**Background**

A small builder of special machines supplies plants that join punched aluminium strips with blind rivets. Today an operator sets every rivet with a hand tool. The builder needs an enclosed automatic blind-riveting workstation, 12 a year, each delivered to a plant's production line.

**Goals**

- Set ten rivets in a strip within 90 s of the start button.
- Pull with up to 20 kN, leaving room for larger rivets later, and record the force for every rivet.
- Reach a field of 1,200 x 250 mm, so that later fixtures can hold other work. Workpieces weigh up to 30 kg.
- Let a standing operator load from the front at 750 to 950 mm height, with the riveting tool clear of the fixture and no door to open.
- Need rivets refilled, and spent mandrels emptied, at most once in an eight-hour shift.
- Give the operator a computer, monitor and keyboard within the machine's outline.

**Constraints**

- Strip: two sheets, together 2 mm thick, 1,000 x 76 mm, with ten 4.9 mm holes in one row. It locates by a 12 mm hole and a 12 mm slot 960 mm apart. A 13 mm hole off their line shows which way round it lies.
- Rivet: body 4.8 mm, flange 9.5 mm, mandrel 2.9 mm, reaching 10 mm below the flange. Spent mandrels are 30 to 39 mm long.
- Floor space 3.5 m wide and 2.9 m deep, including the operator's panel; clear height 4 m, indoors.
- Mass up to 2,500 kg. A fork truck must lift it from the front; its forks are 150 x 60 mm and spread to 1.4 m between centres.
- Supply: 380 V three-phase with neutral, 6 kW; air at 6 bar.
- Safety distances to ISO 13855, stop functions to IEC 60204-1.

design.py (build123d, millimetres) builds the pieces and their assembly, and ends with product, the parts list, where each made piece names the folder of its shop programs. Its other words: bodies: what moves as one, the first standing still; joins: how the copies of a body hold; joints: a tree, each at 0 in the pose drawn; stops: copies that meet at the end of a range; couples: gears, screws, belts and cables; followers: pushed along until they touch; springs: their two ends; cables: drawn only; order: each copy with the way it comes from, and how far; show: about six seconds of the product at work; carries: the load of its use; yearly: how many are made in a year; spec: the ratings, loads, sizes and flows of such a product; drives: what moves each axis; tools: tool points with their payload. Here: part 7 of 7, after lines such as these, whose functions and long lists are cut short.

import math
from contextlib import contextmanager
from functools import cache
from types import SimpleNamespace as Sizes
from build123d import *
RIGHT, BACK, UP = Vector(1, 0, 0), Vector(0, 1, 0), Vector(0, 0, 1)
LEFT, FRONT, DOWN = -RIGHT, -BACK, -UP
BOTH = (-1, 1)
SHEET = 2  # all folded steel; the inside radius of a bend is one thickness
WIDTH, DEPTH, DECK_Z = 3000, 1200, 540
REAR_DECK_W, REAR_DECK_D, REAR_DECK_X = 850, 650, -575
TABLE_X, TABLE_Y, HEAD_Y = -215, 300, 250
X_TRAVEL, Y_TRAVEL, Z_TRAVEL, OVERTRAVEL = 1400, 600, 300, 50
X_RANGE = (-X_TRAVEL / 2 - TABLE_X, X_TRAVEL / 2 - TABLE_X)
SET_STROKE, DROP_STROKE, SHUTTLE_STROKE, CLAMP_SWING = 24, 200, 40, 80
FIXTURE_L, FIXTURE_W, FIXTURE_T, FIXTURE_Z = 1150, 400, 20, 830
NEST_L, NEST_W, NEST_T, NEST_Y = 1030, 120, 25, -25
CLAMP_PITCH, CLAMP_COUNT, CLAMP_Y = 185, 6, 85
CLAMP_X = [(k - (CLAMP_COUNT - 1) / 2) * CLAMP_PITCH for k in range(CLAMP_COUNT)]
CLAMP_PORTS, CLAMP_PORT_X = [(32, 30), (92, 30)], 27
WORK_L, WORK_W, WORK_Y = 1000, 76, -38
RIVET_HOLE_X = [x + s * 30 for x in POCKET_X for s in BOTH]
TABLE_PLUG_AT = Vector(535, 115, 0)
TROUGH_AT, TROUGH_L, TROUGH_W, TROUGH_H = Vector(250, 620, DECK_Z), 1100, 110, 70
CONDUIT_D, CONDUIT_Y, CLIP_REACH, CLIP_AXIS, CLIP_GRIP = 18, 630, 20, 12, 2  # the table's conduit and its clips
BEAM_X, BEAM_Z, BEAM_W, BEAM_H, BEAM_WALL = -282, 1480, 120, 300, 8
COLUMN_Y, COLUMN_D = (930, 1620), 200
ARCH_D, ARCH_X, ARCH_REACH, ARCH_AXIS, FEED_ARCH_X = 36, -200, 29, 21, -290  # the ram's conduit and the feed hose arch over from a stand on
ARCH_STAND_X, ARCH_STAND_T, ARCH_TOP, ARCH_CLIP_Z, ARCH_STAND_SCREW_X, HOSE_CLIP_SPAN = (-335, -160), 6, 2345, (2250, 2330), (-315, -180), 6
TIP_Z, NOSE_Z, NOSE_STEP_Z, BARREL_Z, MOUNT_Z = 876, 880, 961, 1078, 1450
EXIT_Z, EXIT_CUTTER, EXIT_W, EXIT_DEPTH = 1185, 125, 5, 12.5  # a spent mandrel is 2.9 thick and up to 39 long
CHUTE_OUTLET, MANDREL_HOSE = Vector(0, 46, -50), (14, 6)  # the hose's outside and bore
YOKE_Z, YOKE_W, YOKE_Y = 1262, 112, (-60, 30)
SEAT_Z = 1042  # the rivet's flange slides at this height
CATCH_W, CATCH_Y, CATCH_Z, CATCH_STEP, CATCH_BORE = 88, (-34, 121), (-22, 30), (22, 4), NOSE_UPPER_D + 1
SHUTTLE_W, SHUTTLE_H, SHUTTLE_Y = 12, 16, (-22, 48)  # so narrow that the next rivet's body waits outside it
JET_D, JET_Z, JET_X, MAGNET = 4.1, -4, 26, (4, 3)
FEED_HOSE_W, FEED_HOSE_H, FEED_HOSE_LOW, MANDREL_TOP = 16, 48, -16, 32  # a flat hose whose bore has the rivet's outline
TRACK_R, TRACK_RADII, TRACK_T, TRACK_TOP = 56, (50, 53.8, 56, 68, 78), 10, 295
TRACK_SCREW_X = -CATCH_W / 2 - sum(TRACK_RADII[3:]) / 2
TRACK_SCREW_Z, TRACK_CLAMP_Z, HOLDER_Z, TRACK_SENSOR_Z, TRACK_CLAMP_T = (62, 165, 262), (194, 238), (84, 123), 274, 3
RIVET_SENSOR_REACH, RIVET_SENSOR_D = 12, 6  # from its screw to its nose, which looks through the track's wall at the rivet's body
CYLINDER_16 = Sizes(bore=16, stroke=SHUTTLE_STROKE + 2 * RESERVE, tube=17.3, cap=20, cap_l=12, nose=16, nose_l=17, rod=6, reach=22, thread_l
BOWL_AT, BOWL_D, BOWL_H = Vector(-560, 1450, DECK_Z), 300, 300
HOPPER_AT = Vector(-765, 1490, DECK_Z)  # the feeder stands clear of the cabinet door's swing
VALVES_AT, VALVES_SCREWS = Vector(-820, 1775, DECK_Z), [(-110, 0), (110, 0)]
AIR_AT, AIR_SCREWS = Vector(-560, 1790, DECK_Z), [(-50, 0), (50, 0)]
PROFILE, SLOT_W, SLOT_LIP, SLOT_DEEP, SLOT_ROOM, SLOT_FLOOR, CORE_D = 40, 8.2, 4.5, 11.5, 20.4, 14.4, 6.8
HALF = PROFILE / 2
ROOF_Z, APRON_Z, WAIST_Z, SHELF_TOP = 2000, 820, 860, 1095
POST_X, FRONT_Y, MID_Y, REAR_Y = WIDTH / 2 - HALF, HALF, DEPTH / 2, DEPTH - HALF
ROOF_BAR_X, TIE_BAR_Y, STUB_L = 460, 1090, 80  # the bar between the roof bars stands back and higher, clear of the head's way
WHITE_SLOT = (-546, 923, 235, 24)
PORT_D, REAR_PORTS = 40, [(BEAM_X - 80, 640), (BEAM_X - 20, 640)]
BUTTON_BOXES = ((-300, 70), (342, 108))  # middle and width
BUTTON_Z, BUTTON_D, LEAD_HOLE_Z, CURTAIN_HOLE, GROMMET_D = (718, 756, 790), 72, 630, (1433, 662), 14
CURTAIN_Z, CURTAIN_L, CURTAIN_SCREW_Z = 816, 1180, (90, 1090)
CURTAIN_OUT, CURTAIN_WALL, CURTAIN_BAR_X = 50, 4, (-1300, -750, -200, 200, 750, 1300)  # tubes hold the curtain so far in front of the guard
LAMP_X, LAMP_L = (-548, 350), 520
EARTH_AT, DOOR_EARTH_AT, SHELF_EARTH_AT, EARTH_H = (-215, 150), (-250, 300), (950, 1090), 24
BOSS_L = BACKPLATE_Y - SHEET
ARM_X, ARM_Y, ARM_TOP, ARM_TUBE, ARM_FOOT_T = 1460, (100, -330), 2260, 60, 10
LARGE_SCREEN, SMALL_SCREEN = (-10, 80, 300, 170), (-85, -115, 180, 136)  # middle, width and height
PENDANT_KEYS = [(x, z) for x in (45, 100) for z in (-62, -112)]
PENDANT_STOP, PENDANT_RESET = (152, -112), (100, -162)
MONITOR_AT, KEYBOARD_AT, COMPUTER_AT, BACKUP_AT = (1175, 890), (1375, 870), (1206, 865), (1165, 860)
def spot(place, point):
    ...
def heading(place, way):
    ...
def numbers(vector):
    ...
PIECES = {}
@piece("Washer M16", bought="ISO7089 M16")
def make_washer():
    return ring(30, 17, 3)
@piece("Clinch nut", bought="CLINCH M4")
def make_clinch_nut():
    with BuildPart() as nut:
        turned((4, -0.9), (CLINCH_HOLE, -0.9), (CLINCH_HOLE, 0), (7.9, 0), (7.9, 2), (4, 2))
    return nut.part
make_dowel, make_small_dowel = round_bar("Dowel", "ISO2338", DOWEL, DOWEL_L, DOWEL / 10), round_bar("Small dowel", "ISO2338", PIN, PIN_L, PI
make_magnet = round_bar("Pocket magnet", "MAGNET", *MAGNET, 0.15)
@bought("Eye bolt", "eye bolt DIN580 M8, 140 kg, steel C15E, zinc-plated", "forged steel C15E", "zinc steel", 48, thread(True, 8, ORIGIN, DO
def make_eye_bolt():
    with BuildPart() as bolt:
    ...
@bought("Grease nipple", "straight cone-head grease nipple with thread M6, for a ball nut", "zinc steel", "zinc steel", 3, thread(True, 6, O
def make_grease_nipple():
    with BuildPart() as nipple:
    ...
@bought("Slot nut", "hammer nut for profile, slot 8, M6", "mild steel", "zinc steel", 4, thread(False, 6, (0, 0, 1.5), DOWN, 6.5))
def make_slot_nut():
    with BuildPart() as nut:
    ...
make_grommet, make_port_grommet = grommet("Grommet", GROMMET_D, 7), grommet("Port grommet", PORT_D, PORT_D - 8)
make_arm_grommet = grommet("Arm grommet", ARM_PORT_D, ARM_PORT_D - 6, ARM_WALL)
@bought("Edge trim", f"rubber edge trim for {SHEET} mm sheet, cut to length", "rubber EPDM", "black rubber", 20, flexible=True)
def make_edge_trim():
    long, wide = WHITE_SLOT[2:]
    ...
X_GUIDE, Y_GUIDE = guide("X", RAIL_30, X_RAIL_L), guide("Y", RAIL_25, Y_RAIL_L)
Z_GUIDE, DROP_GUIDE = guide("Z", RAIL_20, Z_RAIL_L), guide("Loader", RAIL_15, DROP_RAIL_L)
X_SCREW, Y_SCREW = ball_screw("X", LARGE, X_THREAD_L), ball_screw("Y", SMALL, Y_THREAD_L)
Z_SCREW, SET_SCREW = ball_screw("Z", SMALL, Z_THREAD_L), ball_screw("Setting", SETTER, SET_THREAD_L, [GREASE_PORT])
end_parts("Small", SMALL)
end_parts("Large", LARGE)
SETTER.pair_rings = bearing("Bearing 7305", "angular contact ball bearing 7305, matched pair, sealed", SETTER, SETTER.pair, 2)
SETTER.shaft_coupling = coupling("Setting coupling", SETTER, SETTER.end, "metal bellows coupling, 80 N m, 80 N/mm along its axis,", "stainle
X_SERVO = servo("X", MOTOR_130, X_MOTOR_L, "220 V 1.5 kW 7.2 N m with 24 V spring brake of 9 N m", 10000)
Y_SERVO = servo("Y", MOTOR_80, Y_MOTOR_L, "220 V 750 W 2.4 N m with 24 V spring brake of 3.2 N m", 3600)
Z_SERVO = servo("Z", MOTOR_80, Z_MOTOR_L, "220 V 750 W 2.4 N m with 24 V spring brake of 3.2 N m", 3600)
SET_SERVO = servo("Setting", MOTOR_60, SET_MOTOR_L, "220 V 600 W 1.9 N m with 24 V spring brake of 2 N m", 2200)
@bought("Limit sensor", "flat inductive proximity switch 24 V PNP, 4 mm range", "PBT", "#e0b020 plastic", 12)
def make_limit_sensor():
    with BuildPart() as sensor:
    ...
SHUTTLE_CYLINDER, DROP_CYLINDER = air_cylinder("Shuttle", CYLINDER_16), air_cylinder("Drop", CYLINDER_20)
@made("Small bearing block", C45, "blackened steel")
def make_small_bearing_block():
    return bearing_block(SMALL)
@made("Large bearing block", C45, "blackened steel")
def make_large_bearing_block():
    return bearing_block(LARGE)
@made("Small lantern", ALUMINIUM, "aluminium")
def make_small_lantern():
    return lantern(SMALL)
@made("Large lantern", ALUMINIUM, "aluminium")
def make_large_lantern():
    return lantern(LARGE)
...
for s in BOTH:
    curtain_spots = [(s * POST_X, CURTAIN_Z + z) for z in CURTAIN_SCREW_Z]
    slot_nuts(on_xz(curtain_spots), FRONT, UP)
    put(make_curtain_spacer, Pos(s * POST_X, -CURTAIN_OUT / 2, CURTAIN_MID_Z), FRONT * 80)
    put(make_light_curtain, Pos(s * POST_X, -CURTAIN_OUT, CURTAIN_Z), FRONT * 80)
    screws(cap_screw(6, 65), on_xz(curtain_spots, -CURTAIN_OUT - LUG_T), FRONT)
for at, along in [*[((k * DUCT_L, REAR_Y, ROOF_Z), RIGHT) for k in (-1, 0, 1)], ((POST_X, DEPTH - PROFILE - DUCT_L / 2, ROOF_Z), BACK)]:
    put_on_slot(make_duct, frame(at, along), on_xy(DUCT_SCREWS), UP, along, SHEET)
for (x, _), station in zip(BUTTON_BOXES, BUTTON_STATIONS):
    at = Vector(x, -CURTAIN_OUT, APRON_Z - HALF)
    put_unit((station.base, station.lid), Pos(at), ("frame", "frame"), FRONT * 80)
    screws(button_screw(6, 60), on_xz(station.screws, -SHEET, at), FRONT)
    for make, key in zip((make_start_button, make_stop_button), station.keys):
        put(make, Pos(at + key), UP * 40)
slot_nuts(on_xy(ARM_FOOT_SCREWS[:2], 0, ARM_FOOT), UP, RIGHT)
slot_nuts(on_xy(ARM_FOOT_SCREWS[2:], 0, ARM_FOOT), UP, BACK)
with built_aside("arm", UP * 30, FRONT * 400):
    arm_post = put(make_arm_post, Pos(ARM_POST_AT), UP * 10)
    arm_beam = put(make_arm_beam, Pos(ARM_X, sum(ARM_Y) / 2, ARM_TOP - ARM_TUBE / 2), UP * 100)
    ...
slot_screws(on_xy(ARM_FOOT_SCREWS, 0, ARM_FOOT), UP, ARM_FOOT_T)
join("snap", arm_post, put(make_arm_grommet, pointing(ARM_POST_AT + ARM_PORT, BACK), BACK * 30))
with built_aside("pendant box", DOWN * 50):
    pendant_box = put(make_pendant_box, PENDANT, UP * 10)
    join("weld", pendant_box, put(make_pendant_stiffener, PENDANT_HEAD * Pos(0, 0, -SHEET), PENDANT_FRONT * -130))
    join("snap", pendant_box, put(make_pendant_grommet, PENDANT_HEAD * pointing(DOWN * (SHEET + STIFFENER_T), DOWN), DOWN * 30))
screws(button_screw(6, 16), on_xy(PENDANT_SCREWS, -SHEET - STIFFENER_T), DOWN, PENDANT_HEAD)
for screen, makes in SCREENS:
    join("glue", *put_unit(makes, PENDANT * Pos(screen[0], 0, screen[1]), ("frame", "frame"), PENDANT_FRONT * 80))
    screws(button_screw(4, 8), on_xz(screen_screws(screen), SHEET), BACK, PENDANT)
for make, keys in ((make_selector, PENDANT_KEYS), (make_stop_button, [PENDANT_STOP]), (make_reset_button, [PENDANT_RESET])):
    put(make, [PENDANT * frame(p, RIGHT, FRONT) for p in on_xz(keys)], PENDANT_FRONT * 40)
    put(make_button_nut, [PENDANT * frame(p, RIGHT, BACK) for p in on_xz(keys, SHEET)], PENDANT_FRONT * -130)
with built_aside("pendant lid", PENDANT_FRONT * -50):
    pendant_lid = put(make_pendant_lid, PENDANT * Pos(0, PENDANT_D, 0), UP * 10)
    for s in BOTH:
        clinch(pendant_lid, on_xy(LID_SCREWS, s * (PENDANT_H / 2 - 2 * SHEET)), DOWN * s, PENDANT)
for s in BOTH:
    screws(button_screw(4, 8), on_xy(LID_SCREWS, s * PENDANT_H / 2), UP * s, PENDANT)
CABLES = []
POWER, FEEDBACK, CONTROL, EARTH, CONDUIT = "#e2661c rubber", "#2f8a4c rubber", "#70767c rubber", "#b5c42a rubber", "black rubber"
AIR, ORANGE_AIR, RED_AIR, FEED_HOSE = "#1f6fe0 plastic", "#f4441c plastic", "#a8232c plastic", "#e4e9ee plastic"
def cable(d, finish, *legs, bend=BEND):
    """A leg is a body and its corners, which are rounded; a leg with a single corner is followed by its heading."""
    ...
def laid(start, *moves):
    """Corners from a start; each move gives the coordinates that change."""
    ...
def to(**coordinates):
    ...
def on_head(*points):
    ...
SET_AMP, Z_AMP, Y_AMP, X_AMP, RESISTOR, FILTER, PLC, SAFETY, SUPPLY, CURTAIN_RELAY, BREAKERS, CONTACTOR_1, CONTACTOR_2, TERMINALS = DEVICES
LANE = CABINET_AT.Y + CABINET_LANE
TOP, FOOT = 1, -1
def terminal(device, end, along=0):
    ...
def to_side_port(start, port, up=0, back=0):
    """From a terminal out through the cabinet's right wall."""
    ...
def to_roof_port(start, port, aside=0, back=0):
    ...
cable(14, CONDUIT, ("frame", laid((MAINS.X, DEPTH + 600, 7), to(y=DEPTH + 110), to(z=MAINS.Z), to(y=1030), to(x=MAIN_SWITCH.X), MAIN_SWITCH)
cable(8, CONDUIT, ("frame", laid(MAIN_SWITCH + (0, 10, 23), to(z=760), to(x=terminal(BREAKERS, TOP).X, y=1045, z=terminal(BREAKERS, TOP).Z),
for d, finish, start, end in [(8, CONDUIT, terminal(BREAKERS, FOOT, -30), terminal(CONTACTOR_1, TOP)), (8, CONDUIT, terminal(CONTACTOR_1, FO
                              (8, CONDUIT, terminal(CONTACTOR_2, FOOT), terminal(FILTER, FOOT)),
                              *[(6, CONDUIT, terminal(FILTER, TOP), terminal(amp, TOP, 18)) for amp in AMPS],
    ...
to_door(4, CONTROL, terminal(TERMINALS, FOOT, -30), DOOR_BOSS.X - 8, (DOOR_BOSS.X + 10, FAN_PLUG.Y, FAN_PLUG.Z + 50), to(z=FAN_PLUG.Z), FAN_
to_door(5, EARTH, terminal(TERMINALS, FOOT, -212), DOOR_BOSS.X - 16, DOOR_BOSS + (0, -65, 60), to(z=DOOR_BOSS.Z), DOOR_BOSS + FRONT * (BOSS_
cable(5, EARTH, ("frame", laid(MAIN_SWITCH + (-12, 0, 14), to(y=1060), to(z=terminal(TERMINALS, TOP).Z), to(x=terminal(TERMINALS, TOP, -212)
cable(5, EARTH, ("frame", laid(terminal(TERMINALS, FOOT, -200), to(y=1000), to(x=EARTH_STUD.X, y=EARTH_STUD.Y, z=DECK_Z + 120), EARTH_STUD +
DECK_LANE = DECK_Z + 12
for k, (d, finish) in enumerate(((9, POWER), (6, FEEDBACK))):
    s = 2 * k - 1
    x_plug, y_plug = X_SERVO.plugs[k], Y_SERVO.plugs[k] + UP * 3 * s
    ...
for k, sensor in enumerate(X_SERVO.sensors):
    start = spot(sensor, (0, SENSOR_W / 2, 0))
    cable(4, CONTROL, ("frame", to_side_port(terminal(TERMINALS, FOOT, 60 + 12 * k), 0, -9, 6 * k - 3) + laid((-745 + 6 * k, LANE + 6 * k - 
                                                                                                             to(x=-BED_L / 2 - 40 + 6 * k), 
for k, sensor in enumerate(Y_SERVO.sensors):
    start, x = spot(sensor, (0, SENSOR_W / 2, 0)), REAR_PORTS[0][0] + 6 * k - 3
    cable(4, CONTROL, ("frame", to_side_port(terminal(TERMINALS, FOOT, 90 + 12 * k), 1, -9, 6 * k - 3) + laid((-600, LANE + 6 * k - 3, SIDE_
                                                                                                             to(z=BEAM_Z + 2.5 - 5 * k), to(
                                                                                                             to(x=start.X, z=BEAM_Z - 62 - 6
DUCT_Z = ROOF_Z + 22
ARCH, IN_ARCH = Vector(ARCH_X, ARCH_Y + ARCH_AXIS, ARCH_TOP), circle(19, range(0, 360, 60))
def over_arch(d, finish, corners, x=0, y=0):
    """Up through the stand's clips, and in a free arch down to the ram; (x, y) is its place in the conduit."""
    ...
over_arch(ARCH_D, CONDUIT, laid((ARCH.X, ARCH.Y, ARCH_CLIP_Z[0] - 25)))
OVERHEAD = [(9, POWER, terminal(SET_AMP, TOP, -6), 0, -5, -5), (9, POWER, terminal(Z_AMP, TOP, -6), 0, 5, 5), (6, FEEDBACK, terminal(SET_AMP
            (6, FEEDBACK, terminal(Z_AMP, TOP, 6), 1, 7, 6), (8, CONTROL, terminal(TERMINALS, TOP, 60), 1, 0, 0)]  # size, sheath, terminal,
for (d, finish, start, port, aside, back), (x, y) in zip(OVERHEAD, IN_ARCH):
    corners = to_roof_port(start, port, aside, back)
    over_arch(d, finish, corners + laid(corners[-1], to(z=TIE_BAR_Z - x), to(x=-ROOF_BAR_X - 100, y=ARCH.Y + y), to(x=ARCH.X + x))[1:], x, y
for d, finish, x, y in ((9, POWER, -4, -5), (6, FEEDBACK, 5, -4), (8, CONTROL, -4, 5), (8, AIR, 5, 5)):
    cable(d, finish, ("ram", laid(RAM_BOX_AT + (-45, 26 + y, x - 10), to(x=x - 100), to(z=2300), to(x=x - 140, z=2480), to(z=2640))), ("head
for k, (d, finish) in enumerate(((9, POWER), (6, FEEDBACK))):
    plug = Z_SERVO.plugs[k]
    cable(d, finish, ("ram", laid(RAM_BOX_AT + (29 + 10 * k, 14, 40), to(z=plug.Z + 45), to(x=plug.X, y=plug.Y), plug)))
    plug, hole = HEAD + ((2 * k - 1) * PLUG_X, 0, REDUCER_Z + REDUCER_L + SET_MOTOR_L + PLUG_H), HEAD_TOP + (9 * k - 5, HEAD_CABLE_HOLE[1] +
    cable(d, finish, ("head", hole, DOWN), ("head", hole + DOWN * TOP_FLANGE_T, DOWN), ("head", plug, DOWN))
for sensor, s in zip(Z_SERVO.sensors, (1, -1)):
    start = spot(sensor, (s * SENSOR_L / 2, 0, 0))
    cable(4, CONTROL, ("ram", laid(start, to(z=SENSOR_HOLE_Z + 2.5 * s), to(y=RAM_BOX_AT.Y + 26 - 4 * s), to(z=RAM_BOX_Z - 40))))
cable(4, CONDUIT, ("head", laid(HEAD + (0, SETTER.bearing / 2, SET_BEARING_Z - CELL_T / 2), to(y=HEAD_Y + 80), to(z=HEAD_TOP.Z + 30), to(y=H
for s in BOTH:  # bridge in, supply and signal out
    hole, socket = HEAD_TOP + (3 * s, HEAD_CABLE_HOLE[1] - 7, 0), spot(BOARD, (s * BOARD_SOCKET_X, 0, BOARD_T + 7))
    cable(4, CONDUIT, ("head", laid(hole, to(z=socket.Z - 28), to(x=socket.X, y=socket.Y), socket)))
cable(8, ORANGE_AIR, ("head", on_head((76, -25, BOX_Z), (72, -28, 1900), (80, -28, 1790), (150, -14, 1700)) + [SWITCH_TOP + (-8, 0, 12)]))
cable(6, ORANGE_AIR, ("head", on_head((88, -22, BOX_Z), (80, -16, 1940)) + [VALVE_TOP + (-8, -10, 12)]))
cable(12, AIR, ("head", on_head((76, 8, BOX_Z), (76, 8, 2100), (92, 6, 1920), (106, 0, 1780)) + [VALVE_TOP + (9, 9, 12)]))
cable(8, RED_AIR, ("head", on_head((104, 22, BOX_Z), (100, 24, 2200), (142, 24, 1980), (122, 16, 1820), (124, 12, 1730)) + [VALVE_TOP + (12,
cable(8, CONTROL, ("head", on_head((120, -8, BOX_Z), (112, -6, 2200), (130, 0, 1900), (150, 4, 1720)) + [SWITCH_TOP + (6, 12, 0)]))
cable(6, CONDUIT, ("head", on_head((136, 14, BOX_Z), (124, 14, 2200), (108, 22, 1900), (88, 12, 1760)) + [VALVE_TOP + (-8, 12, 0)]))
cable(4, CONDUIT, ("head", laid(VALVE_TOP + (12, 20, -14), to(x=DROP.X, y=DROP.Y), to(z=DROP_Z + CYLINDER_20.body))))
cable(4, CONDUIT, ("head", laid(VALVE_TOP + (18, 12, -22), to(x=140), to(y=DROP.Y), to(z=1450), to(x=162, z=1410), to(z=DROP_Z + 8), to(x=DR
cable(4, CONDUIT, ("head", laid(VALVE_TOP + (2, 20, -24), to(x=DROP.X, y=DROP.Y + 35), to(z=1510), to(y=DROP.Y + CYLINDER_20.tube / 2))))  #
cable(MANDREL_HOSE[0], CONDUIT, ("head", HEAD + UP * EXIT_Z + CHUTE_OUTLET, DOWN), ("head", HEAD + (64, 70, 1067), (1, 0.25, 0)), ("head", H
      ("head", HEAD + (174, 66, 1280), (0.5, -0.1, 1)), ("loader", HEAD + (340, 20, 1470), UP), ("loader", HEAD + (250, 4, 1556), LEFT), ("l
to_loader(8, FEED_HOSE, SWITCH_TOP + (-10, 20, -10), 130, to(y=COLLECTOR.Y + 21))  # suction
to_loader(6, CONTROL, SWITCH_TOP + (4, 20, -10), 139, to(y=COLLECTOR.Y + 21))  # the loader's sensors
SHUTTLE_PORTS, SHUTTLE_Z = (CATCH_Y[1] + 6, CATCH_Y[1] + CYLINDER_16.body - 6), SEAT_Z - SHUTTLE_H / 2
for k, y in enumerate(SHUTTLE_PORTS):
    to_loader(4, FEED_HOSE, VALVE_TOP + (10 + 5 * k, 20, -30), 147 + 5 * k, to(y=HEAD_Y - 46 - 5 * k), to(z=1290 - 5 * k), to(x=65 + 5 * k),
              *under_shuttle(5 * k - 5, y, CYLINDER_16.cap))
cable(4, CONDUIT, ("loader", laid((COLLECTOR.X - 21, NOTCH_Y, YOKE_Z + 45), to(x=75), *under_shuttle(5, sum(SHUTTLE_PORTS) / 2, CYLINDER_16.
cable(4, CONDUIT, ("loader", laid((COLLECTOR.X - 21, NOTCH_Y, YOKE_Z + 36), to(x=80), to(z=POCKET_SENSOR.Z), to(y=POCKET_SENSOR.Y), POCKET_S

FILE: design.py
cable(4, CONDUIT, ("loader", laid(HEAD + (*NOSE_SENSOR_AT, SEAT_Z + CATCH_Z[1] + 102), to(z=1225), to(x=110, y=HEAD_Y - 62), to(z=YOKE_Z + 90), to(y=HEAD_Y - 21))))
RIVET_SENSOR = spot(TRACK, (TRACK_SCREW_X + RIVET_SENSOR_REACH, -TRACK_T - 8, TRACK_SENSOR_Z))
# Its lead loops toward the front, so that it passes beside the Y rails and their screw
cable(4, CONDUIT, ("loader", [RIVET_SENSOR, *on_head((-128, -105, 1330), (-130, -120, 1285), (-118, -35, 1120), (-100, 8, 1040), (-52, -42, 1046), (0, -42, 1080), (NOSE_SENSOR_AT[0] - 7.5, NOSE_SENSOR_AT[1], 1080))]))

# ---------------------------------------------------------------- Rivets and air
HOSE_MIDDLE = FEED_HOSE_LOW + FEED_HOSE_H / 2
OUTLET = spot(ESCAPEMENT, (-CATCH_W / 2, 0, HOSE_MIDDLE))
TRACK_MOUTH = spot(TRACK, (-CATCH_W / 2 - TRACK_R + HOSE_MIDDLE, 0, TRACK_TOP))
cable(FEED_HOSE_W, FEED_HOSE, ("frame", laid(OUTLET, OUTLET + heading(CHUTE, LEFT) * 170, to(z=1650), (FEED_ARCH_X, ARCH_Y + FEED_HOSE_W / 2, ARCH_CLIP_Z[0] - 80), to(z=ARCH_TOP))),
      ("loader", TRACK_MOUTH + (-75, 110, 860), (0.1, -0.2, -1)), ("loader", TRACK_MOUTH + (-5, 0, 240), DOWN), ("loader", TRACK_MOUTH + UP * 2 * SOCKET_L, DOWN), ("loader", TRACK_MOUTH, DOWN), bend=9)
AIR_OUT, ISLAND = AIR_AT + (-50, 0, 190), [VALVES_AT + ((k - 2.5) * 30, s * 20, 92) for k in range(6) for s in BOTH]
cable(12, AIR, ("frame", laid(AIR_AT + (50, 0, 190), to(x=AIR_AT.X + 110), to(y=DEPTH + REAR_DECK_D + 60), to(z=6), to(y=DEPTH + REAR_DECK_D + 150))))
cable(8, AIR, ("frame", laid(AIR_OUT, to(x=AIR_OUT.X - 45), to(y=VALVES_AT.Y, z=DECK_Z + 26), to(x=VALVES_AT.X + 95))))
JET = spot(ESCAPEMENT, (JET_X + 19, 0, JET_Z))
cable(6, AIR, ("frame", laid(ISLAND[0], to(z=ISLAND[0].Z + 30), JET + heading(CHUTE, RIGHT) * 50, JET)))
for port, y in zip(ISLAND[2:4], SHUTTLE_PORTS):
    end = spot(ESCAPEMENT, (0, y, 2))
    cable(4, AIR, ("frame", laid(port, to(z=end.Z + 70), end + heading(CHUTE, UP) * 70, end)))
REED = spot(ESCAPEMENT, (CYLINDER_16.tube / 2, sum(SHUTTLE_PORTS) / 2, -SHUTTLE_H / 2))
cable(4, CONTROL, ("frame", laid(REED, REED + heading(CHUTE, RIGHT) * 40, to(z=DECK_Z + 26), to(x=VALVES_AT.X - 60, y=VALVES_AT.Y - 75), to(y=VALVES_AT.Y - 40))))
x, y = IN_ARCH[-1]  # the head's air goes up the rear column, along the beam and over the roof, with the cables
over_arch(8, AIR, laid(ISLAND[11], to(z=900), to(x=BEAM_X - BEAM_W / 2 - 4, y=COLUMN_Y[1] - 40), to(z=BEAM_Z + 40), to(y=DEPTH + 15), to(z=TIE_BAR_Z + HALF), to(y=ARCH.Y + y), to(x=ARCH.X + x)), x, y)
CONDUIT_START, TROUGH_END = TROUGH_CLIP + (60, -CLIP_REACH, CLIP_AXIS), TROUGH_AT.X + TROUGH_L / 2
SLOT_X, SLOT_Z = WHITE_SLOT[0] + 20, WHITE_SLOT[1]
for k, port in enumerate(ISLAND[8:10]):  # to the clamps, in the table's conduit
    cable(6, AIR, ("frame", laid(port, to(z=1010), to(x=SLOT_X - 7 * k, y=1500), to(y=1260), to(y=1215, z=SLOT_Z), to(y=1110), to(x=-436, z=868), to(x=-300, z=846), to(x=-130, z=760), to(z=660),
                                 to(y=742 + 7 * k), to(z=DECK_LANE), to(x=TROUGH_END + 57 + 7 * k), to(y=CONDUIT_Y - 4, z=CONDUIT_START.Z + 6 * k - 3), to(x=CONDUIT_START.X))))

# ---------------------------------------------------------------- Table
TABLE_GLAND, CONDUIT_END = FIXTURE + TABLE_PLUG_AT + UP * 160, TABLE_CLIP - (0, CLIP_REACH, CLIP_AXIS)
LOOP_R = (CONDUIT_END.Z - CONDUIT_START.Z) / 2
LOOP_X = (TROUGH_CLIP.X + TABLE_CLIP.X - X_TRAVEL / 2 - 40) / 2  # the loop rolls in the trough at half the table's speed
TABLE_LOOP = [("frame", laid(CONDUIT_START, to(x=TROUGH_CLIP.X - 60))), ("table", (LOOP_X, CONDUIT_Y, CONDUIT_START.Z), LEFT), ("table", (LOOP_X - LOOP_R, CONDUIT_Y, CONDUIT_START.Z + LOOP_R), UP),
              ("table", laid((LOOP_X, CONDUIT_Y, CONDUIT_END.Z), to(x=CONDUIT_END.X + 20))), ("table", TABLE_GLAND + (88, 142, -245), (0.3, -1, -0.6)), ("table", TABLE_GLAND + (102, 70, -265), FRONT),
              ("table", laid(TABLE_GLAND + (112, 0, -190), to(z=TABLE_GLAND.Z))), ("table", TABLE_GLAND + (56, 0, 56), LEFT), ("table", TABLE_GLAND, DOWN)]
cable(5, CONTROL, ("frame", to_side_port(terminal(TERMINALS, FOOT, 125), 2, 7) + laid((-640, LANE, SIDE_PORTS[2].Z + 7), to(y=900, z=CONDUIT_START.Z), to(y=730), to(x=TROUGH_END + 45), to(y=CONDUIT_Y + 4),
                                                                                      to(x=CONDUIT_START.X + 30))), *TABLE_LOOP)
cable(CONDUIT_D, CONDUIT, *TABLE_LOOP)  # its bore is 14; the switches' lead and the clamps' two air tubes need 12.4
for y, z in CLAMP_PORTS:
    stops = [FIXTURE + (x, CLAMP_Y + y, z) for x in CLAMP_X]
    for a, b in zip(stops, stops[1:]):
        cable(6, AIR, ("table", a + RIGHT * CLAMP_PORT_X, RIGHT), ("table", (a + b) / 2 + DOWN * 10, RIGHT), ("table", b + LEFT * CLAMP_PORT_X, RIGHT))
switches = [FIXTURE + (x, CLAMP_Y + 52, 41) for x in CLAMP_X]  # one lead runs through the clamps' position switches, in series
for a, b in zip(switches, switches[1:]):
    cable(4, CONDUIT, ("table", a + RIGHT * 14.5, RIGHT), ("table", (a + b) / 2 + DOWN * 22, RIGHT), ("table", b + LEFT * 14.5, RIGHT))
cable(4, CONDUIT, ("table", laid(switches[-1] + RIGHT * 14.5, to(x=FIXTURE.X + TABLE_PLUG_AT.X - 37))))
SOCKET = FIXTURE + TABLE_PLUG_AT + UP * CLAMP_PORTS[0][1]
cable(6, AIR, ("table", laid(FIXTURE + (CLAMP_X[-1] + CLAMP_PORT_X, CLAMP_Y + CLAMP_PORTS[0][0], CLAMP_PORTS[0][1]), to(x=SOCKET.X - 37))))
cable(6, AIR, ("table", laid(stops[-1] + RIGHT * CLAMP_PORT_X, to(x=SOCKET.X + 135), to(y=SOCKET.Y + 15), to(x=SOCKET.X + 37))))

# ---------------------------------------------------------------- Buttons, curtain, door, lamps, pendant, computer and feeder
LEADS = [(x, LEAD_HOLE_Z, laid((x, -CURTAIN_OUT - BUTTON_D / 2, BUTTON_Z[0] - 18), to(z=LEAD_HOLE_Z))) for x, _ in BUTTON_BOXES]
LEADS += [(s * CURTAIN_HOLE[0], CURTAIN_HOLE[1], laid((s * POST_X, -CURTAIN_OUT - HALF, CURTAIN_Z), to(z=760), (s * CURTAIN_HOLE[0], -HALF, 710), to(z=CURTAIN_HOLE[1]))) for s in BOTH]
for k, (x, z, outside) in enumerate(LEADS):
    back = 4 * k - 6
    inside = to_side_port(terminal(TERMINALS, FOOT, 140 + 12 * k), 2, -3, back) + laid((-760 + 7 * k, LANE + back, SIDE_PORTS[2].Z - 3), to(y=980, z=DECK_Z + 3), to(y=850 - 7 * k), to(x=-1330 + 7 * k),
                                                                                      to(y=70 + 7 * k), to(x=x), to(z=z))
    cable(6, CONDUIT, ("frame", inside + outside[::-1]))


def along_duct(k, start, x):
    """From the third roof port into the rear duct, and along it to x."""
    y = REAR_Y - 9 + 9 * k
    corners = to_roof_port(start, 2, 0, 9 * k - 9)
    return corners + laid(corners[-1] + UP * 140, to(x=corners[-1].X + 90, y=y), to(x=corners[-1].X + 200, z=DUCT_Z), to(x=x))


cable(4, CONTROL, ("frame", along_duct(0, terminal(SAFETY, TOP, 12), SWITCH_SPOT.X) + laid((SWITCH_SPOT.X, REAR_Y - 9, ROOF_Z + 90), to(y=SWITCH_SPOT.Y - 26), to(z=ROOF_Z - 60), to(y=SWITCH_SPOT.Y - 4, z=ROOF_Z - 130), to(z=SWITCH_SPOT.Z + 50))))
LAMP_ENDS = [Vector(x + s * LAMP_L / 2, FRONT_Y, ROOF_Z - PROFILE - 22) for x in LAMP_X for s in BOTH]
cable(5, CONDUIT, ("frame", along_duct(1, terminal(SUPPLY, TOP, 20), -ROOF_BAR_X - 60) + laid((-ROOF_BAR_X - 60, REAR_Y, ROOF_Z + 90), to(y=1020), to(x=-ROOF_BAR_X, y=900, z=ROOF_Z + 3), to(y=70), to(x=-250),
                                                                                            to(z=LAMP_ENDS[1].Z), to(y=FRONT_Y), LAMP_ENDS[1])))
cable(5, CONDUIT, ("frame", laid(LAMP_ENDS[1] + BACK * 10, LAMP_ENDS[2] + BACK * 10)))
cable(8, CONTROL, ("frame", along_duct(2, terminal(TERMINALS, TOP, 85), POST_X - 140) + laid((POST_X - 60, REAR_Y + 9, ROOF_Z + 100), to(x=POST_X, y=REAR_Y - 70), to(y=REAR_Y - 190, z=DUCT_Z), to(y=340), to(y=220, z=ROOF_Z + 95),
                                                                                      to(x=ARM_X, y=170), to(y=ARM_Y[0] - 8), to(z=ARM_TOP - ARM_TUBE / 2), to(y=ARM_Y[1]), to(z=PENDANT_TOP - 40),
                                                                                      spot(PENDANT, (0, 40, LARGE_SCREEN[1] + 45)))))
for x, z, deep in [(*SMALL_SCREEN[:2], 40)] + [(*key, BUTTON_TAIL) for key in PENDANT_KEYS + [PENDANT_STOP, PENDANT_RESET]]:  # from the terminals behind the large screen
    cable(4, CONTROL, ("frame", [spot(PENDANT, p) for p in laid((0.8 * x, 40, 30), to(y=80), to(x=x, z=z), to(y=deep))]))
COMPUTER_PORT, BACKUP_PORT = Vector(COMPUTER_AT[0] - 209, COMPUTER_AT[1] + 40, WAIST_Z + 85), Vector(BACKUP_AT[0] - 200, BACKUP_AT[1], DECK_Z + 150)
for k, (start, end) in enumerate(((terminal(TERMINALS, FOOT, 20), BACKUP_PORT), (terminal(PLC, FOOT, 60), COMPUTER_PORT))):
    y = LANE + 14 * k - 7
    cable(7, CONDUIT, ("frame", to_side_port(start, 3, 6, y - LANE) + laid((-700, y, SIDE_PORTS[3].Z + 6), to(x=-520, y=y + 22, z=DECK_Z + 4), to(x=810 + 14 * k), to(y=end.Y), to(z=end.Z), end)))
LOWER_STUD, UPPER_STUD = (Vector(*SHELF_EARTH_AT, top - BOSS_L - EARTH_H) for top in (WAIST_Z, SHELF_TOP))
cable(5, EARTH, ("frame", to_side_port(terminal(TERMINALS, FOOT, -186), 3, 13) + laid((-700, LANE, SIDE_PORTS[3].Z + 13), to(x=-520, y=LANE + 39, z=DECK_Z + 4), to(x=LOWER_STUD.X), to(y=LOWER_STUD.Y), LOWER_STUD)))
cable(5, EARTH, ("frame", laid(LOWER_STUD, to(x=LOWER_STUD.X - 40, z=LOWER_STUD.Z - 30), to(x=850), to(z=UPPER_STUD.Z - 40), to(x=UPPER_STUD.X), UPPER_STUD)))
cable(7, CONDUIT, ("frame", laid(BACKUP_PORT + (0, -60, -30), to(x=800), to(x=805, z=800), to(x=850, z=COMPUTER_PORT.Z - 10), to(x=940, y=COMPUTER_PORT.Y - 30), to(x=COMPUTER_PORT.X))))
for k, (start, end) in enumerate(((COMPUTER_PORT + (0, 50, 10), Vector(MONITOR_AT[0] + 68, MONITOR_AT[1] + 60, SHELF_TOP + 190)), (BACKUP_PORT + (0, -110, 20), Vector(MONITOR_AT[0] + 68, MONITOR_AT[1] - 60, SHELF_TOP + 190)))):
    cable(6, CONDUIT, ("frame", laid(start, to(x=862 - 30 * k), to(x=862, z=SHELF_TOP + 30), to(x=1020, y=end.Y, z=SHELF_TOP + 8 + 20 * k), to(x=1160, z=SHELF_TOP + 70), end)))
cable(4, CONDUIT, ("frame", laid(COMPUTER_PORT + (0, 100, 10), to(x=868), to(z=SHELF_TOP + 22), to(x=960, y=1110, z=SHELF_TOP + 4), to(x=KEYBOARD_AT[0]), to(y=KEYBOARD_AT[1] + 220))))
for k, (d, corners) in enumerate(((7, [to(y=BOWL_AT.Y), to(x=BOWL_AT.X + 115)]), (6, [to(y=1260), to(x=HOPPER_AT.X), to(z=DECK_Z + 250), to(y=HOPPER_AT.Y - 22)]),
                                  (7, [to(y=1420), to(x=-407), to(y=1690), to(x=VALVES_AT.X), to(z=DECK_Z + 26), to(y=VALVES_AT.Y - 40)]))):
    y = LANE + 8 * k - 8
    cable(d, CONDUIT, ("frame", to_side_port(terminal(TERMINALS, TOP, 130 + 14 * k), 3, -6, y - LANE) + laid((-600, y, SIDE_PORTS[3].Z - 6), (REAR_PORTS[1][0] + 8 * k - 8, y, REAR_PORTS[1][1]), *corners)))


def copies(name):
    make, places = PLACES[name]
    return [place * make() for place in places]


if __name__ == "__main__":
    assembly = Compound(children=[
        *copies("Leg"),  # Leg
        *copies("Foot plate"),  # Foot plate
        *copies("Middle sill"),  # Middle sill
        *copies("Outer sill"),  # Outer sill
        *copies("Cross sill"),  # Cross sill
        *copies("Trunk"),  # Trunk
        *copies("Clinch nut"),  # Clinch nut
        *copies("Trunk hatch"),  # Trunk hatch
        *copies("Button screw M4x10"),  # Button screw M4x10
        *copies("Long rim"),  # Long rim
        *copies("Side rim"),  # Side rim
        *copies("Fork tube"),  # Fork tube
        *copies("Joist"),  # Joist
        *copies("Deck"),  # Deck
        *copies("Outrigger"),  # Outrigger
        *copies("Rear joist"),  # Rear joist
        *copies("Feeder deck"),  # Feeder deck
        *copies("Column seat"),  # Column seat
        *copies("Window gusset"),  # Window gusset
        *copies("Backing strip"),  # Backing strip
        *copies("Base cover"),  # Base cover
        *copies("Side cover"),  # Side cover
        *copies("Bed tube"),  # Bed tube
        *copies("X rail pad"),  # X rail pad
        *copies("Plinth"),  # Plinth
        *copies("Levelling foot"),  # Levelling foot
        *copies("Nut M16"),  # Nut M16
        *copies("Dowel"),  # Dowel
        *copies("Beam"),  # Beam
        *copies("Column"),  # Column
        *copies("Column flange"),  # Column flange
        *copies("Beam cap"),  # Beam cap
        *copies("Y screw pad"),  # Y screw pad
        *copies("Y rail pad"),  # Y rail pad
        *copies("Washer M16"),  # Washer M16
        *copies("Screw M16x40"),  # Screw M16x40
        *copies("X rail"),  # X rail
        *copies("Screw M8x25"),  # Screw M8x25
        *copies("X block"),  # X block
        *copies("Limit sensor"),  # Limit sensor
        *copies("Screw M3x10"),  # Screw M3x10
        *copies("Large bearing block"),  # Large bearing block
        *copies("Large buffer"),  # Large buffer
        *copies("X ball screw"),  # X ball screw
        *copies("X ball nut"),  # X ball nut
        *copies("Large nut housing"),  # Large nut housing

        *copies("Screw M8x30"),  # Screw M8x30
        *copies("Bearing 6205 inner"),  # Bearing 6205 inner
        *copies("Bearing 6205 outer"),  # Bearing 6205 outer
        *copies("Circlip 25"),  # Circlip 25
        *copies("Screw M10x120"),  # Screw M10x120
        *copies("Bearing 7205 inner"),  # Bearing 7205 inner
        *copies("Bearing 7205 outer"),  # Bearing 7205 outer
        *copies("Lock nut M25"),  # Lock nut M25
        *copies("Large lantern"),  # Large lantern
        *copies("Screw M6x25"),  # Screw M6x25
        *copies("Large coupling"),  # Large coupling
        *copies("X motor"),  # X motor
        *copies("X rotor"),  # X rotor
        *copies("Saddle"),  # Saddle
        *copies("Screw M8x20"),  # Screw M8x20
        *copies("Cover stand"),  # Cover stand
        *copies("Button screw M6x12"),  # Button screw M6x12
        *copies("Way cover"),  # Way cover
        *copies("Button screw M4x8"),  # Button screw M4x8
        *copies("Cable trough"),  # Cable trough
        *copies("Conduit clip"),  # Conduit clip
        *copies("Y rail"),  # Y rail
        *copies("Y block"),  # Y block
        *copies("Small bearing block"),  # Small bearing block
        *copies("Small buffer"),  # Small buffer
        *copies("Y ball screw"),  # Y ball screw
        *copies("Y ball nut"),  # Y ball nut
        *copies("Small nut housing"),  # Small nut housing
        *copies("Bearing 6204 inner"),  # Bearing 6204 inner
        *copies("Bearing 6204 outer"),  # Bearing 6204 outer
        *copies("Circlip 20"),  # Circlip 20
        *copies("Screw M8x90"),  # Screw M8x90
        *copies("Bearing 7204 inner"),  # Bearing 7204 inner
        *copies("Bearing 7204 outer"),  # Bearing 7204 outer
        *copies("Lock nut M20"),  # Lock nut M20
        *copies("Small lantern"),  # Small lantern
        *copies("Screw M5x25"),  # Screw M5x25
        *copies("Small coupling"),  # Small coupling
        *copies("Y motor"),  # Y motor
        *copies("Y rotor"),  # Y rotor
        *copies("Screw M6x20"),  # Screw M6x20
        *copies("Ram tube"),  # Ram tube
        *copies("Ram flange"),  # Ram flange
        *copies("Ram plate"),  # Ram plate
        *copies("Ram gusset"),  # Ram gusset
        *copies("Z channel"),  # Z channel
        *copies("Screw M10x40"),  # Screw M10x40
        *copies("Ram junction box"),  # Ram junction box
        *copies("Screw M5x16"),  # Screw M5x16
        *copies("Z rail"),  # Z rail
        *copies("Screw M5x20"),  # Screw M5x20
        *copies("Z block"),  # Z block
        *copies("Z ball screw"),  # Z ball screw
        *copies("Z ball nut"),  # Z ball nut
        *copies("Z motor"),  # Z motor
        *copies("Z rotor"),  # Z rotor
        *copies("Rear hood"),  # Rear hood
        *copies("Port grommet"),  # Port grommet
        *copies("Button screw M6x10"),  # Button screw M6x10
        *copies("Z slide"),  # Z slide
        *copies("Loader rail"),  # Loader rail
        *copies("Screw M4x20"),  # Screw M4x20
        *copies("Loader block"),  # Loader block
        *copies("Bearing flange"),  # Bearing flange
        *copies("Load cell"),  # Load cell
        *copies("Bearing 7305 inner"),  # Bearing 7305 inner
        *copies("Bearing 7305 outer"),  # Bearing 7305 outer
        *copies("Setting ram"),  # Setting ram
        *copies("Pull rod"),  # Pull rod
        *copies("Screw M12x60"),  # Screw M12x60
        *copies("Rod seal"),  # Rod seal
        *copies("Setting ball screw"),  # Setting ball screw
        *copies("Setting ball nut"),  # Setting ball nut
        *copies("Grease nipple"),  # Grease nipple
        *copies("Setting lantern"),  # Setting lantern
        *copies("Setting coupling"),  # Setting coupling
        *copies("Reducer case"),  # Reducer case
        *copies("Reducer output"),  # Reducer output
        *copies("Reducer input"),  # Reducer input
        *copies("Screw M5x110"),  # Screw M5x110
        *copies("Setting motor"),  # Setting motor
        *copies("Setting rotor"),  # Setting rotor
        *copies("Screw M4x12"),  # Screw M4x12
        *copies("Lower sleeve"),  # Lower sleeve
        *copies("Sleeve plug"),  # Sleeve plug
        *copies("Lower flange"),  # Lower flange
        *copies("Ram bush"),  # Ram bush
        *copies("Mount block"),  # Mount block
        *copies("Barrel"),  # Barrel
        *copies("Screw M6x30"),  # Screw M6x30
        *copies("Tie rod"),  # Tie rod
        *copies("Upper sleeve"),  # Upper sleeve
        *copies("Top flange"),  # Top flange
        *copies("Board spacer"),  # Board spacer
        *copies("Force board"),  # Force board
        *copies("Screw M3x16"),  # Screw M3x16
        *copies("Nut M12"),  # Nut M12
        *copies("Head junction box"),  # Head junction box
        *copies("Screw M5x12"),  # Screw M5x12
        *copies("Guide roller"),  # Guide roller
        *copies("Pull tube"),  # Pull tube
        *copies("Jaw case"),  # Jaw case
        *copies("Jaw"),  # Jaw
        *copies("Jaw pusher"),  # Jaw pusher
        *copies("Jaw spring"),  # Jaw spring
        *copies("Nose tube"),  # Nose tube
        *copies("Nosepiece"),  # Nosepiece
        *copies("Mandrel chute"),  # Mandrel chute
        *copies("Screw M10x130"),  # Screw M10x130
        *copies("Head cover"),  # Head cover
        *copies("Valve shelf"),  # Valve shelf
        *copies("Loader valves"),  # Loader valves
        *copies("Screw M4x8"),  # Screw M4x8
        *copies("Vacuum switch"),  # Vacuum switch
        *copies("Drop bracket"),  # Drop bracket
        *copies("Drop cylinder"),  # Drop cylinder
        *copies("Drop rod"),  # Drop rod
        *copies("Screw M6x40"),  # Screw M6x40
        *copies("Stop block"),  # Stop block
        *copies("Screw M8x40"),  # Screw M8x40
        *copies("Absorber body"),  # Absorber body
        *copies("Absorber rod"),  # Absorber rod
        *copies("Absorber nut"),  # Absorber nut
        *copies("Loader saddle"),  # Loader saddle
        *copies("Bumper"),  # Bumper
        *copies("Drop lug"),  # Drop lug
        *copies("Screw M4x40"),  # Screw M4x40
        *copies("Loader yoke"),  # Loader yoke
        *copies("Small dowel"),  # Small dowel
        *copies("Screw M6x90"),  # Screw M6x90
        *copies("Nut M8"),  # Nut M8
        *copies("Loader arm"),  # Loader arm
        *copies("Screw M6x100"),  # Screw M6x100
        *copies("Catching nest"),  # Catching nest
        *copies("Shuttle"),  # Shuttle
        *copies("Pocket magnet"),  # Pocket magnet
        *copies("Shuttle cylinder"),  # Shuttle cylinder
        *copies("Shuttle rod"),  # Shuttle rod
        *copies("Nut M6"),  # Nut M6
        *copies("Flange cover"),  # Flange cover
        *copies("Screw M4x16"),  # Screw M4x16
        *copies("Mandrel stop"),  # Mandrel stop
        *copies("Catch spring"),  # Catch spring
        *copies("Screw M3x6"),  # Screw M3x6
        *copies("Pocket sensor"),  # Pocket sensor
        *copies("Screw M4x25"),  # Screw M4x25
        *copies("Nose sensor"),  # Nose sensor
        *copies("Loader bar"),  # Loader bar
        *copies("Mandrel collector"),  # Mandrel collector
        *copies("Track holder"),  # Track holder
        *copies("Front track half"),  # Front track half
        *copies("Rear track half"),  # Rear track half
        *copies("Track clamp"),  # Track clamp
        *copies("Button screw M4x20"),  # Button screw M4x20
        *copies("Hose socket"),  # Hose socket
        *copies("Rivet sensor"),  # Rivet sensor
        *copies("Table spacer"),  # Table spacer
        *copies("Screw M10x90"),  # Screw M10x90
        *copies("Fixture plate"),  # Fixture plate
        *copies("Eye bolt"),  # Eye bolt
        *copies("Handle"),  # Handle
        *copies("Screw M5x30"),  # Screw M5x30
        *copies("Conduit arm"),  # Conduit arm
        *copies("Button screw M6x20"),  # Button screw M6x20
        *copies("Nest"),  # Nest
        *copies("Locating pin"),  # Locating pin
        *copies("Workpiece"),  # Workpiece
        *copies("Clamp body"),  # Clamp body
        *copies("Clamp arm"),  # Clamp arm
        *copies("Table socket"),  # Table socket
        *copies("Table plug"),  # Table plug
        *copies("Screw M10x30"),  # Screw M10x30
        *copies("Rear left post"),  # Rear left post
        *copies("Long bottom rail"),  # Long bottom rail
        *copies("Button screw M8x40"),  # Button screw M8x40
        *copies("Panel post"),  # Panel post
        *copies("Rear gasket"),  # Rear gasket
        *copies("Rear panel"),  # Rear panel
        *copies("Rear waist rail"),  # Rear waist rail
        *copies("Light upright"),  # Light upright
        *copies("Upright"),  # Upright
        *copies("Shelf upright"),  # Shelf upright
        *copies("Button screw M8x45"),  # Button screw M8x45
        *copies("Light rail"),  # Light rail
        *copies("Light pane"),  # Light pane
        *copies("Rear right post"),  # Rear right post
        *copies("Slot nut"),  # Slot nut
        *copies("White panel"),  # White panel
        *copies("Edge trim"),  # Edge trim
        *copies("Cabinet shell"),  # Cabinet shell
        *copies("Backplate boss"),  # Backplate boss
        *copies("Gland plate"),  # Gland plate
        *copies("Cabinet roof"),  # Cabinet roof
        *copies("Cabinet header"),  # Cabinet header
        *copies("Cabinet floor"),  # Cabinet floor
        *copies("Button screw M8x16"),  # Button screw M8x16
        *copies("Earth stud"),  # Earth stud
        *copies("Main switch"),  # Main switch
        *copies("Mains gland"),  # Mains gland
        *copies("Gland nut"),  # Gland nut
        *copies("Backplate"),  # Backplate
        *copies("Servo drive"),  # Servo drive
        *copies("Brake resistor"),  # Brake resistor
        *copies("Mains filter"),  # Mains filter
        *copies("Controller"),  # Controller
        *copies("Safety relay"),  # Safety relay
        *copies("Power supply"),  # Power supply
        *copies("Breakers"),  # Breakers
        *copies("Contactor"),  # Contactor
        *copies("Terminals"),  # Terminals
        *copies("Cabinet door"),  # Cabinet door
        *copies("Door seal"),  # Door seal
        *copies("Filter fan"),  # Filter fan
        *copies("Outlet filter"),  # Outlet filter
        *copies("Lock barrel"),  # Lock barrel
        *copies("Lock plug"),  # Lock plug
        *copies("Lock nut M19"),  # Lock nut M19
        *copies("Lock cam"),  # Lock cam
        *copies("Screw M4x6"),  # Screw M4x6
        *copies("Hinge foot"),  # Hinge foot
        *copies("Hinge wing"),  # Hinge wing
        *copies("Bowl feeder"),  # Bowl feeder
        *copies("Hopper"),  # Hopper
        *copies("Valve island"),  # Valve island
        *copies("Air unit"),  # Air unit
        *copies("Track stand"),  # Track stand
        *copies("Sloping track"),  # Sloping track
        *copies("Track rail"),  # Track rail
        *copies("Escapement"),  # Escapement
        *copies("Escapement hood"),  # Escapement hood
        *copies("Air fitting"),  # Air fitting
        *copies("Front left post"),  # Front left post
        *copies("Front right post"),  # Front right post
        *copies("Mullion"),  # Mullion
        *copies("Apron gasket"),  # Apron gasket
        *copies("Left apron panel"),  # Left apron panel
        *copies("Grommet"),  # Grommet
        *copies("Right apron panel"),  # Right apron panel
        *copies("Apron rail"),  # Apron rail
        *copies("Side bottom rail"),  # Side bottom rail
        *copies("Side gasket"),  # Side gasket
        *copies("Side panel"),  # Side panel
        *copies("Side rail"),  # Side rail
        *copies("Backup supply"),  # Backup supply
        *copies("Bay post"),  # Bay post
        *copies("Shelf bar"),  # Shelf bar
        *copies("Corner bracket"),  # Corner bracket
        *copies("Button screw M6x16"),  # Button screw M6x16
        *copies("Shelf"),  # Shelf
        *copies("Computer plinth"),  # Computer plinth
        *copies("Computer"),  # Computer
        *copies("Monitor"),  # Monitor
        *copies("Keyboard"),  # Keyboard
        *copies("Large pane"),  # Large pane
        *copies("Front top rail"),  # Front top rail
        *copies("Rear top rail"),  # Rear top rail
        *copies("Left roof bar"),  # Left roof bar
        *copies("Middle roof bar"),  # Middle roof bar
        *copies("Stub"),  # Stub
        *copies("Right roof bar"),  # Right roof bar
        *copies("Tie bar"),  # Tie bar
        *copies("Arch stand"),  # Arch stand
        *copies("Arch clip"),  # Arch clip
        *copies("Hose clip"),  # Hose clip
        *copies("Button screw M6x8"),  # Button screw M6x8
        *copies("Bay screen"),  # Bay screen
        *copies("Door switch"),  # Door switch
        *copies("Door stile"),  # Door stile
        *copies("Door rail"),  # Door rail
        *copies("Door pane"),  # Door pane
        *copies("Door handle"),  # Door handle
        *copies("Door actuator"),  # Door actuator
        *copies("Post leaf"),  # Post leaf
        *copies("Door leaf"),  # Door leaf
        *copies("Door stop"),  # Door stop
        *copies("Long strip"),  # Long strip
        *copies("Mullion strip"),  # Mullion strip
        *copies("Post strip"),  # Post strip
        *copies("Lamp"),  # Lamp
        *copies("Curtain sill"),  # Curtain sill
        *copies("Button screw M6x60"),  # Button screw M6x60
        *copies("Curtain lintel"),  # Curtain lintel
        *copies("Curtain spacer"),  # Curtain spacer
        *copies("Light curtain"),  # Light curtain
        *copies("Screw M6x65"),  # Screw M6x65
        *copies("Duct"),  # Duct
        *copies("Start box base"),  # Start box base
        *copies("Start box lid"),  # Start box lid
        *copies("Start button"),  # Start button
        *copies("Stop box base"),  # Stop box base
        *copies("Stop box lid"),  # Stop box lid
        *copies("Stop button"),  # Stop button
        *copies("Arm post"),  # Arm post
        *copies("Arm beam"),  # Arm beam
        *copies("Arm drop"),  # Arm drop
        *copies("Arm gusset"),  # Arm gusset
        *copies("Arm foot"),  # Arm foot
        *copies("Pendant flange"),  # Pendant flange
        *copies("Arm grommet"),  # Arm grommet
        *copies("Pendant box"),  # Pendant box
        *copies("Pendant stiffener"),  # Pendant stiffener
        *copies("Pendant grommet"),  # Pendant grommet
        *copies("Large screen bezel"),  # Large screen bezel
        *copies("Large screen glass"),  # Large screen glass
        *copies("Small screen bezel"),  # Small screen bezel
        *copies("Small screen glass"),  # Small screen glass
        *copies("Selector"),  # Selector
        *copies("Button nut"),  # Button nut
        *copies("Reset button"),  # Reset button
        *copies("Pendant lid"),  # Pendant lid
    ])

OPEN = {f"clamp {k + 1}": CLAMP_SWING for k in range(CLAMP_COUNT)}
SHUT = dict.fromkeys(OPEN, 0)
HOLE_UNDER_NOSE = [-TABLE_X - x for x in RIVET_HOLE_X]  # X for each rivet
# The loader creeps up to this drop, where a reed switch stops it: the mandrel is then in the open jaws, which shut on it
RIVET_HOME, GRIP_STROKE = SEAT_Z + 2 - TIP_Z, 3
SET_DOWN = FIXTURE_Z + NEST_T + SHEET + 1 - TIP_Z  # Z at which the rivet's flange lies on the work

product = {
    "name": "Automatic riveting workstation",
    "yearly": 12,

    "pieces": PIECES,
    "bodies": BODIES,
    "joins": JOINS,
    "joints": JOINTS,
    "stops": STOPS,
    "springs": SPRINGS,
    "followers": FOLLOWERS,
    "couples": COUPLES,
    "drives": DRIVES,
    "tools": [{"on": nosepiece, "at": [0, HEAD_Y, TIP_Z], "payload_kg": 0.01}, {"on": nest, "at": numbers(FIXTURE + (0, WORK_Y, NEST_T)), "payload_kg": 30}],
    "carries": [{"on": [nest], "newtons": 300}],
    # Rails: 380 V three-phase 16 A (6 kVA) from the mains, through the main switch and the breakers.
    #   220 V 16 A for the drives, phase to neutral, through two contactors in series and the filter; 220 V 6 A for computer and feeder.
    #   24 V 10 A from the power supply, for PLC, safety relays, the drives' logic, brakes, valves, sensors, curtain, lamps, screens and fan. Air 6 bar.
    # X motor (8.3 A, 25 A peak) and Y motor (4.4 A, 13 A peak), each with its brake pair: drives 4 and 3, by 1.5 mm2 power cables and encoder cables, through the side ports.
    # Z motor (4.4 A, 13 A peak) and setting motor (3.8 A, 8 A peak), each with its brake pair: drives 2 and 1, by power and encoder cables
    #   through the roof ports to the ram's junction box; the setting motor's cables and the 24 V control cable go on to the head's junction box.
    # Load cell: force board, 0.5 to 5.5 V, to the PLC's analogue input. Limit, rivet, pocket, nose, mandrel, vacuum, clamp and reed switches: PLC inputs.
    # Valve island, loader valves, ejector and the run inputs of bowl and hopper: PLC outputs. Lamps and fan: 24 V supply. Start buttons and selectors: PLC inputs.
    # Earth: from the mains cable to the terminals' earth bar, and from there to the studs of cabinet and base, of the cabinet's door and of the two shelves.
    # Every stop is of category 1 (IEC 60204-1): a relay's instant contacts give the drives their quick stop and shut the loader's and clamps' valves;
    #   0.1 s later its delayed contacts take off the torque and the brakes' 24 V, so that all four spring brakes hold.
    # Light curtain: the second relay, which leaves the mains on. It resets itself, since nobody can stand behind the curtain; a start button starts the next cycle.
    # Stop buttons and door switch: the first relay, which trips the second and then also drops both contactors and the air. The pendant's reset button resets it.
    "cables": CABLES,
    "order": STEPS[0],
    "show": [
        {"move": {"Z": 250}, "seconds": 0.6},
        {"move": {"X": X_RANGE[0], "Y": 420, **OPEN}, "seconds": 1},
        {"move": {"drop": DROP_STROKE, "escapement": SHUTTLE_STROKE, **SHUT}, "seconds": 0.6},
        {"move": {"shuttle": SHUTTLE_STROKE}, "seconds": 0.3},
        {"move": {"drop": RIVET_HOME}, "seconds": 0.4},
        {"move": {"setting": GRIP_STROKE}, "seconds": 0.15},
        {"move": {"drop": DROP_STROKE}, "seconds": 0.25},
        {"move": {"shuttle": 0, "escapement": 0}, "seconds": 0.3},
        {"move": {"drop": 0}, "seconds": 0.5},
        {"move": {"X": HOLE_UNDER_NOSE[0], "Y": 0}, "seconds": 1.8},
        {"move": {"Z": SET_DOWN}, "seconds": 0.8},
        {"move": {"setting": SET_STROKE}, "seconds": 0.8},
        {"move": {"setting": 0, "Z": 120}, "seconds": 0.6},
        {"move": {"X": 0}, "seconds": 1},
        {"move": {"Z": 0}, "seconds": 0.4},
    ],
    "spec": {
        "grams": 2200000,
        "volts": 380,
        "watts": 6000,
        "loads": [{"joint": "setting", "newtons": 20000}],
        "flows": [{"of": "air", "bar": 0.3, "in": [0, HEAD_Y, TIP_Z + 1], "out": numbers(HEAD + CHUTE_OUTLET + UP * (EXIT_Z + 1)), "bore": 2.9}],  # suction, along the mandrel's way
    },
}
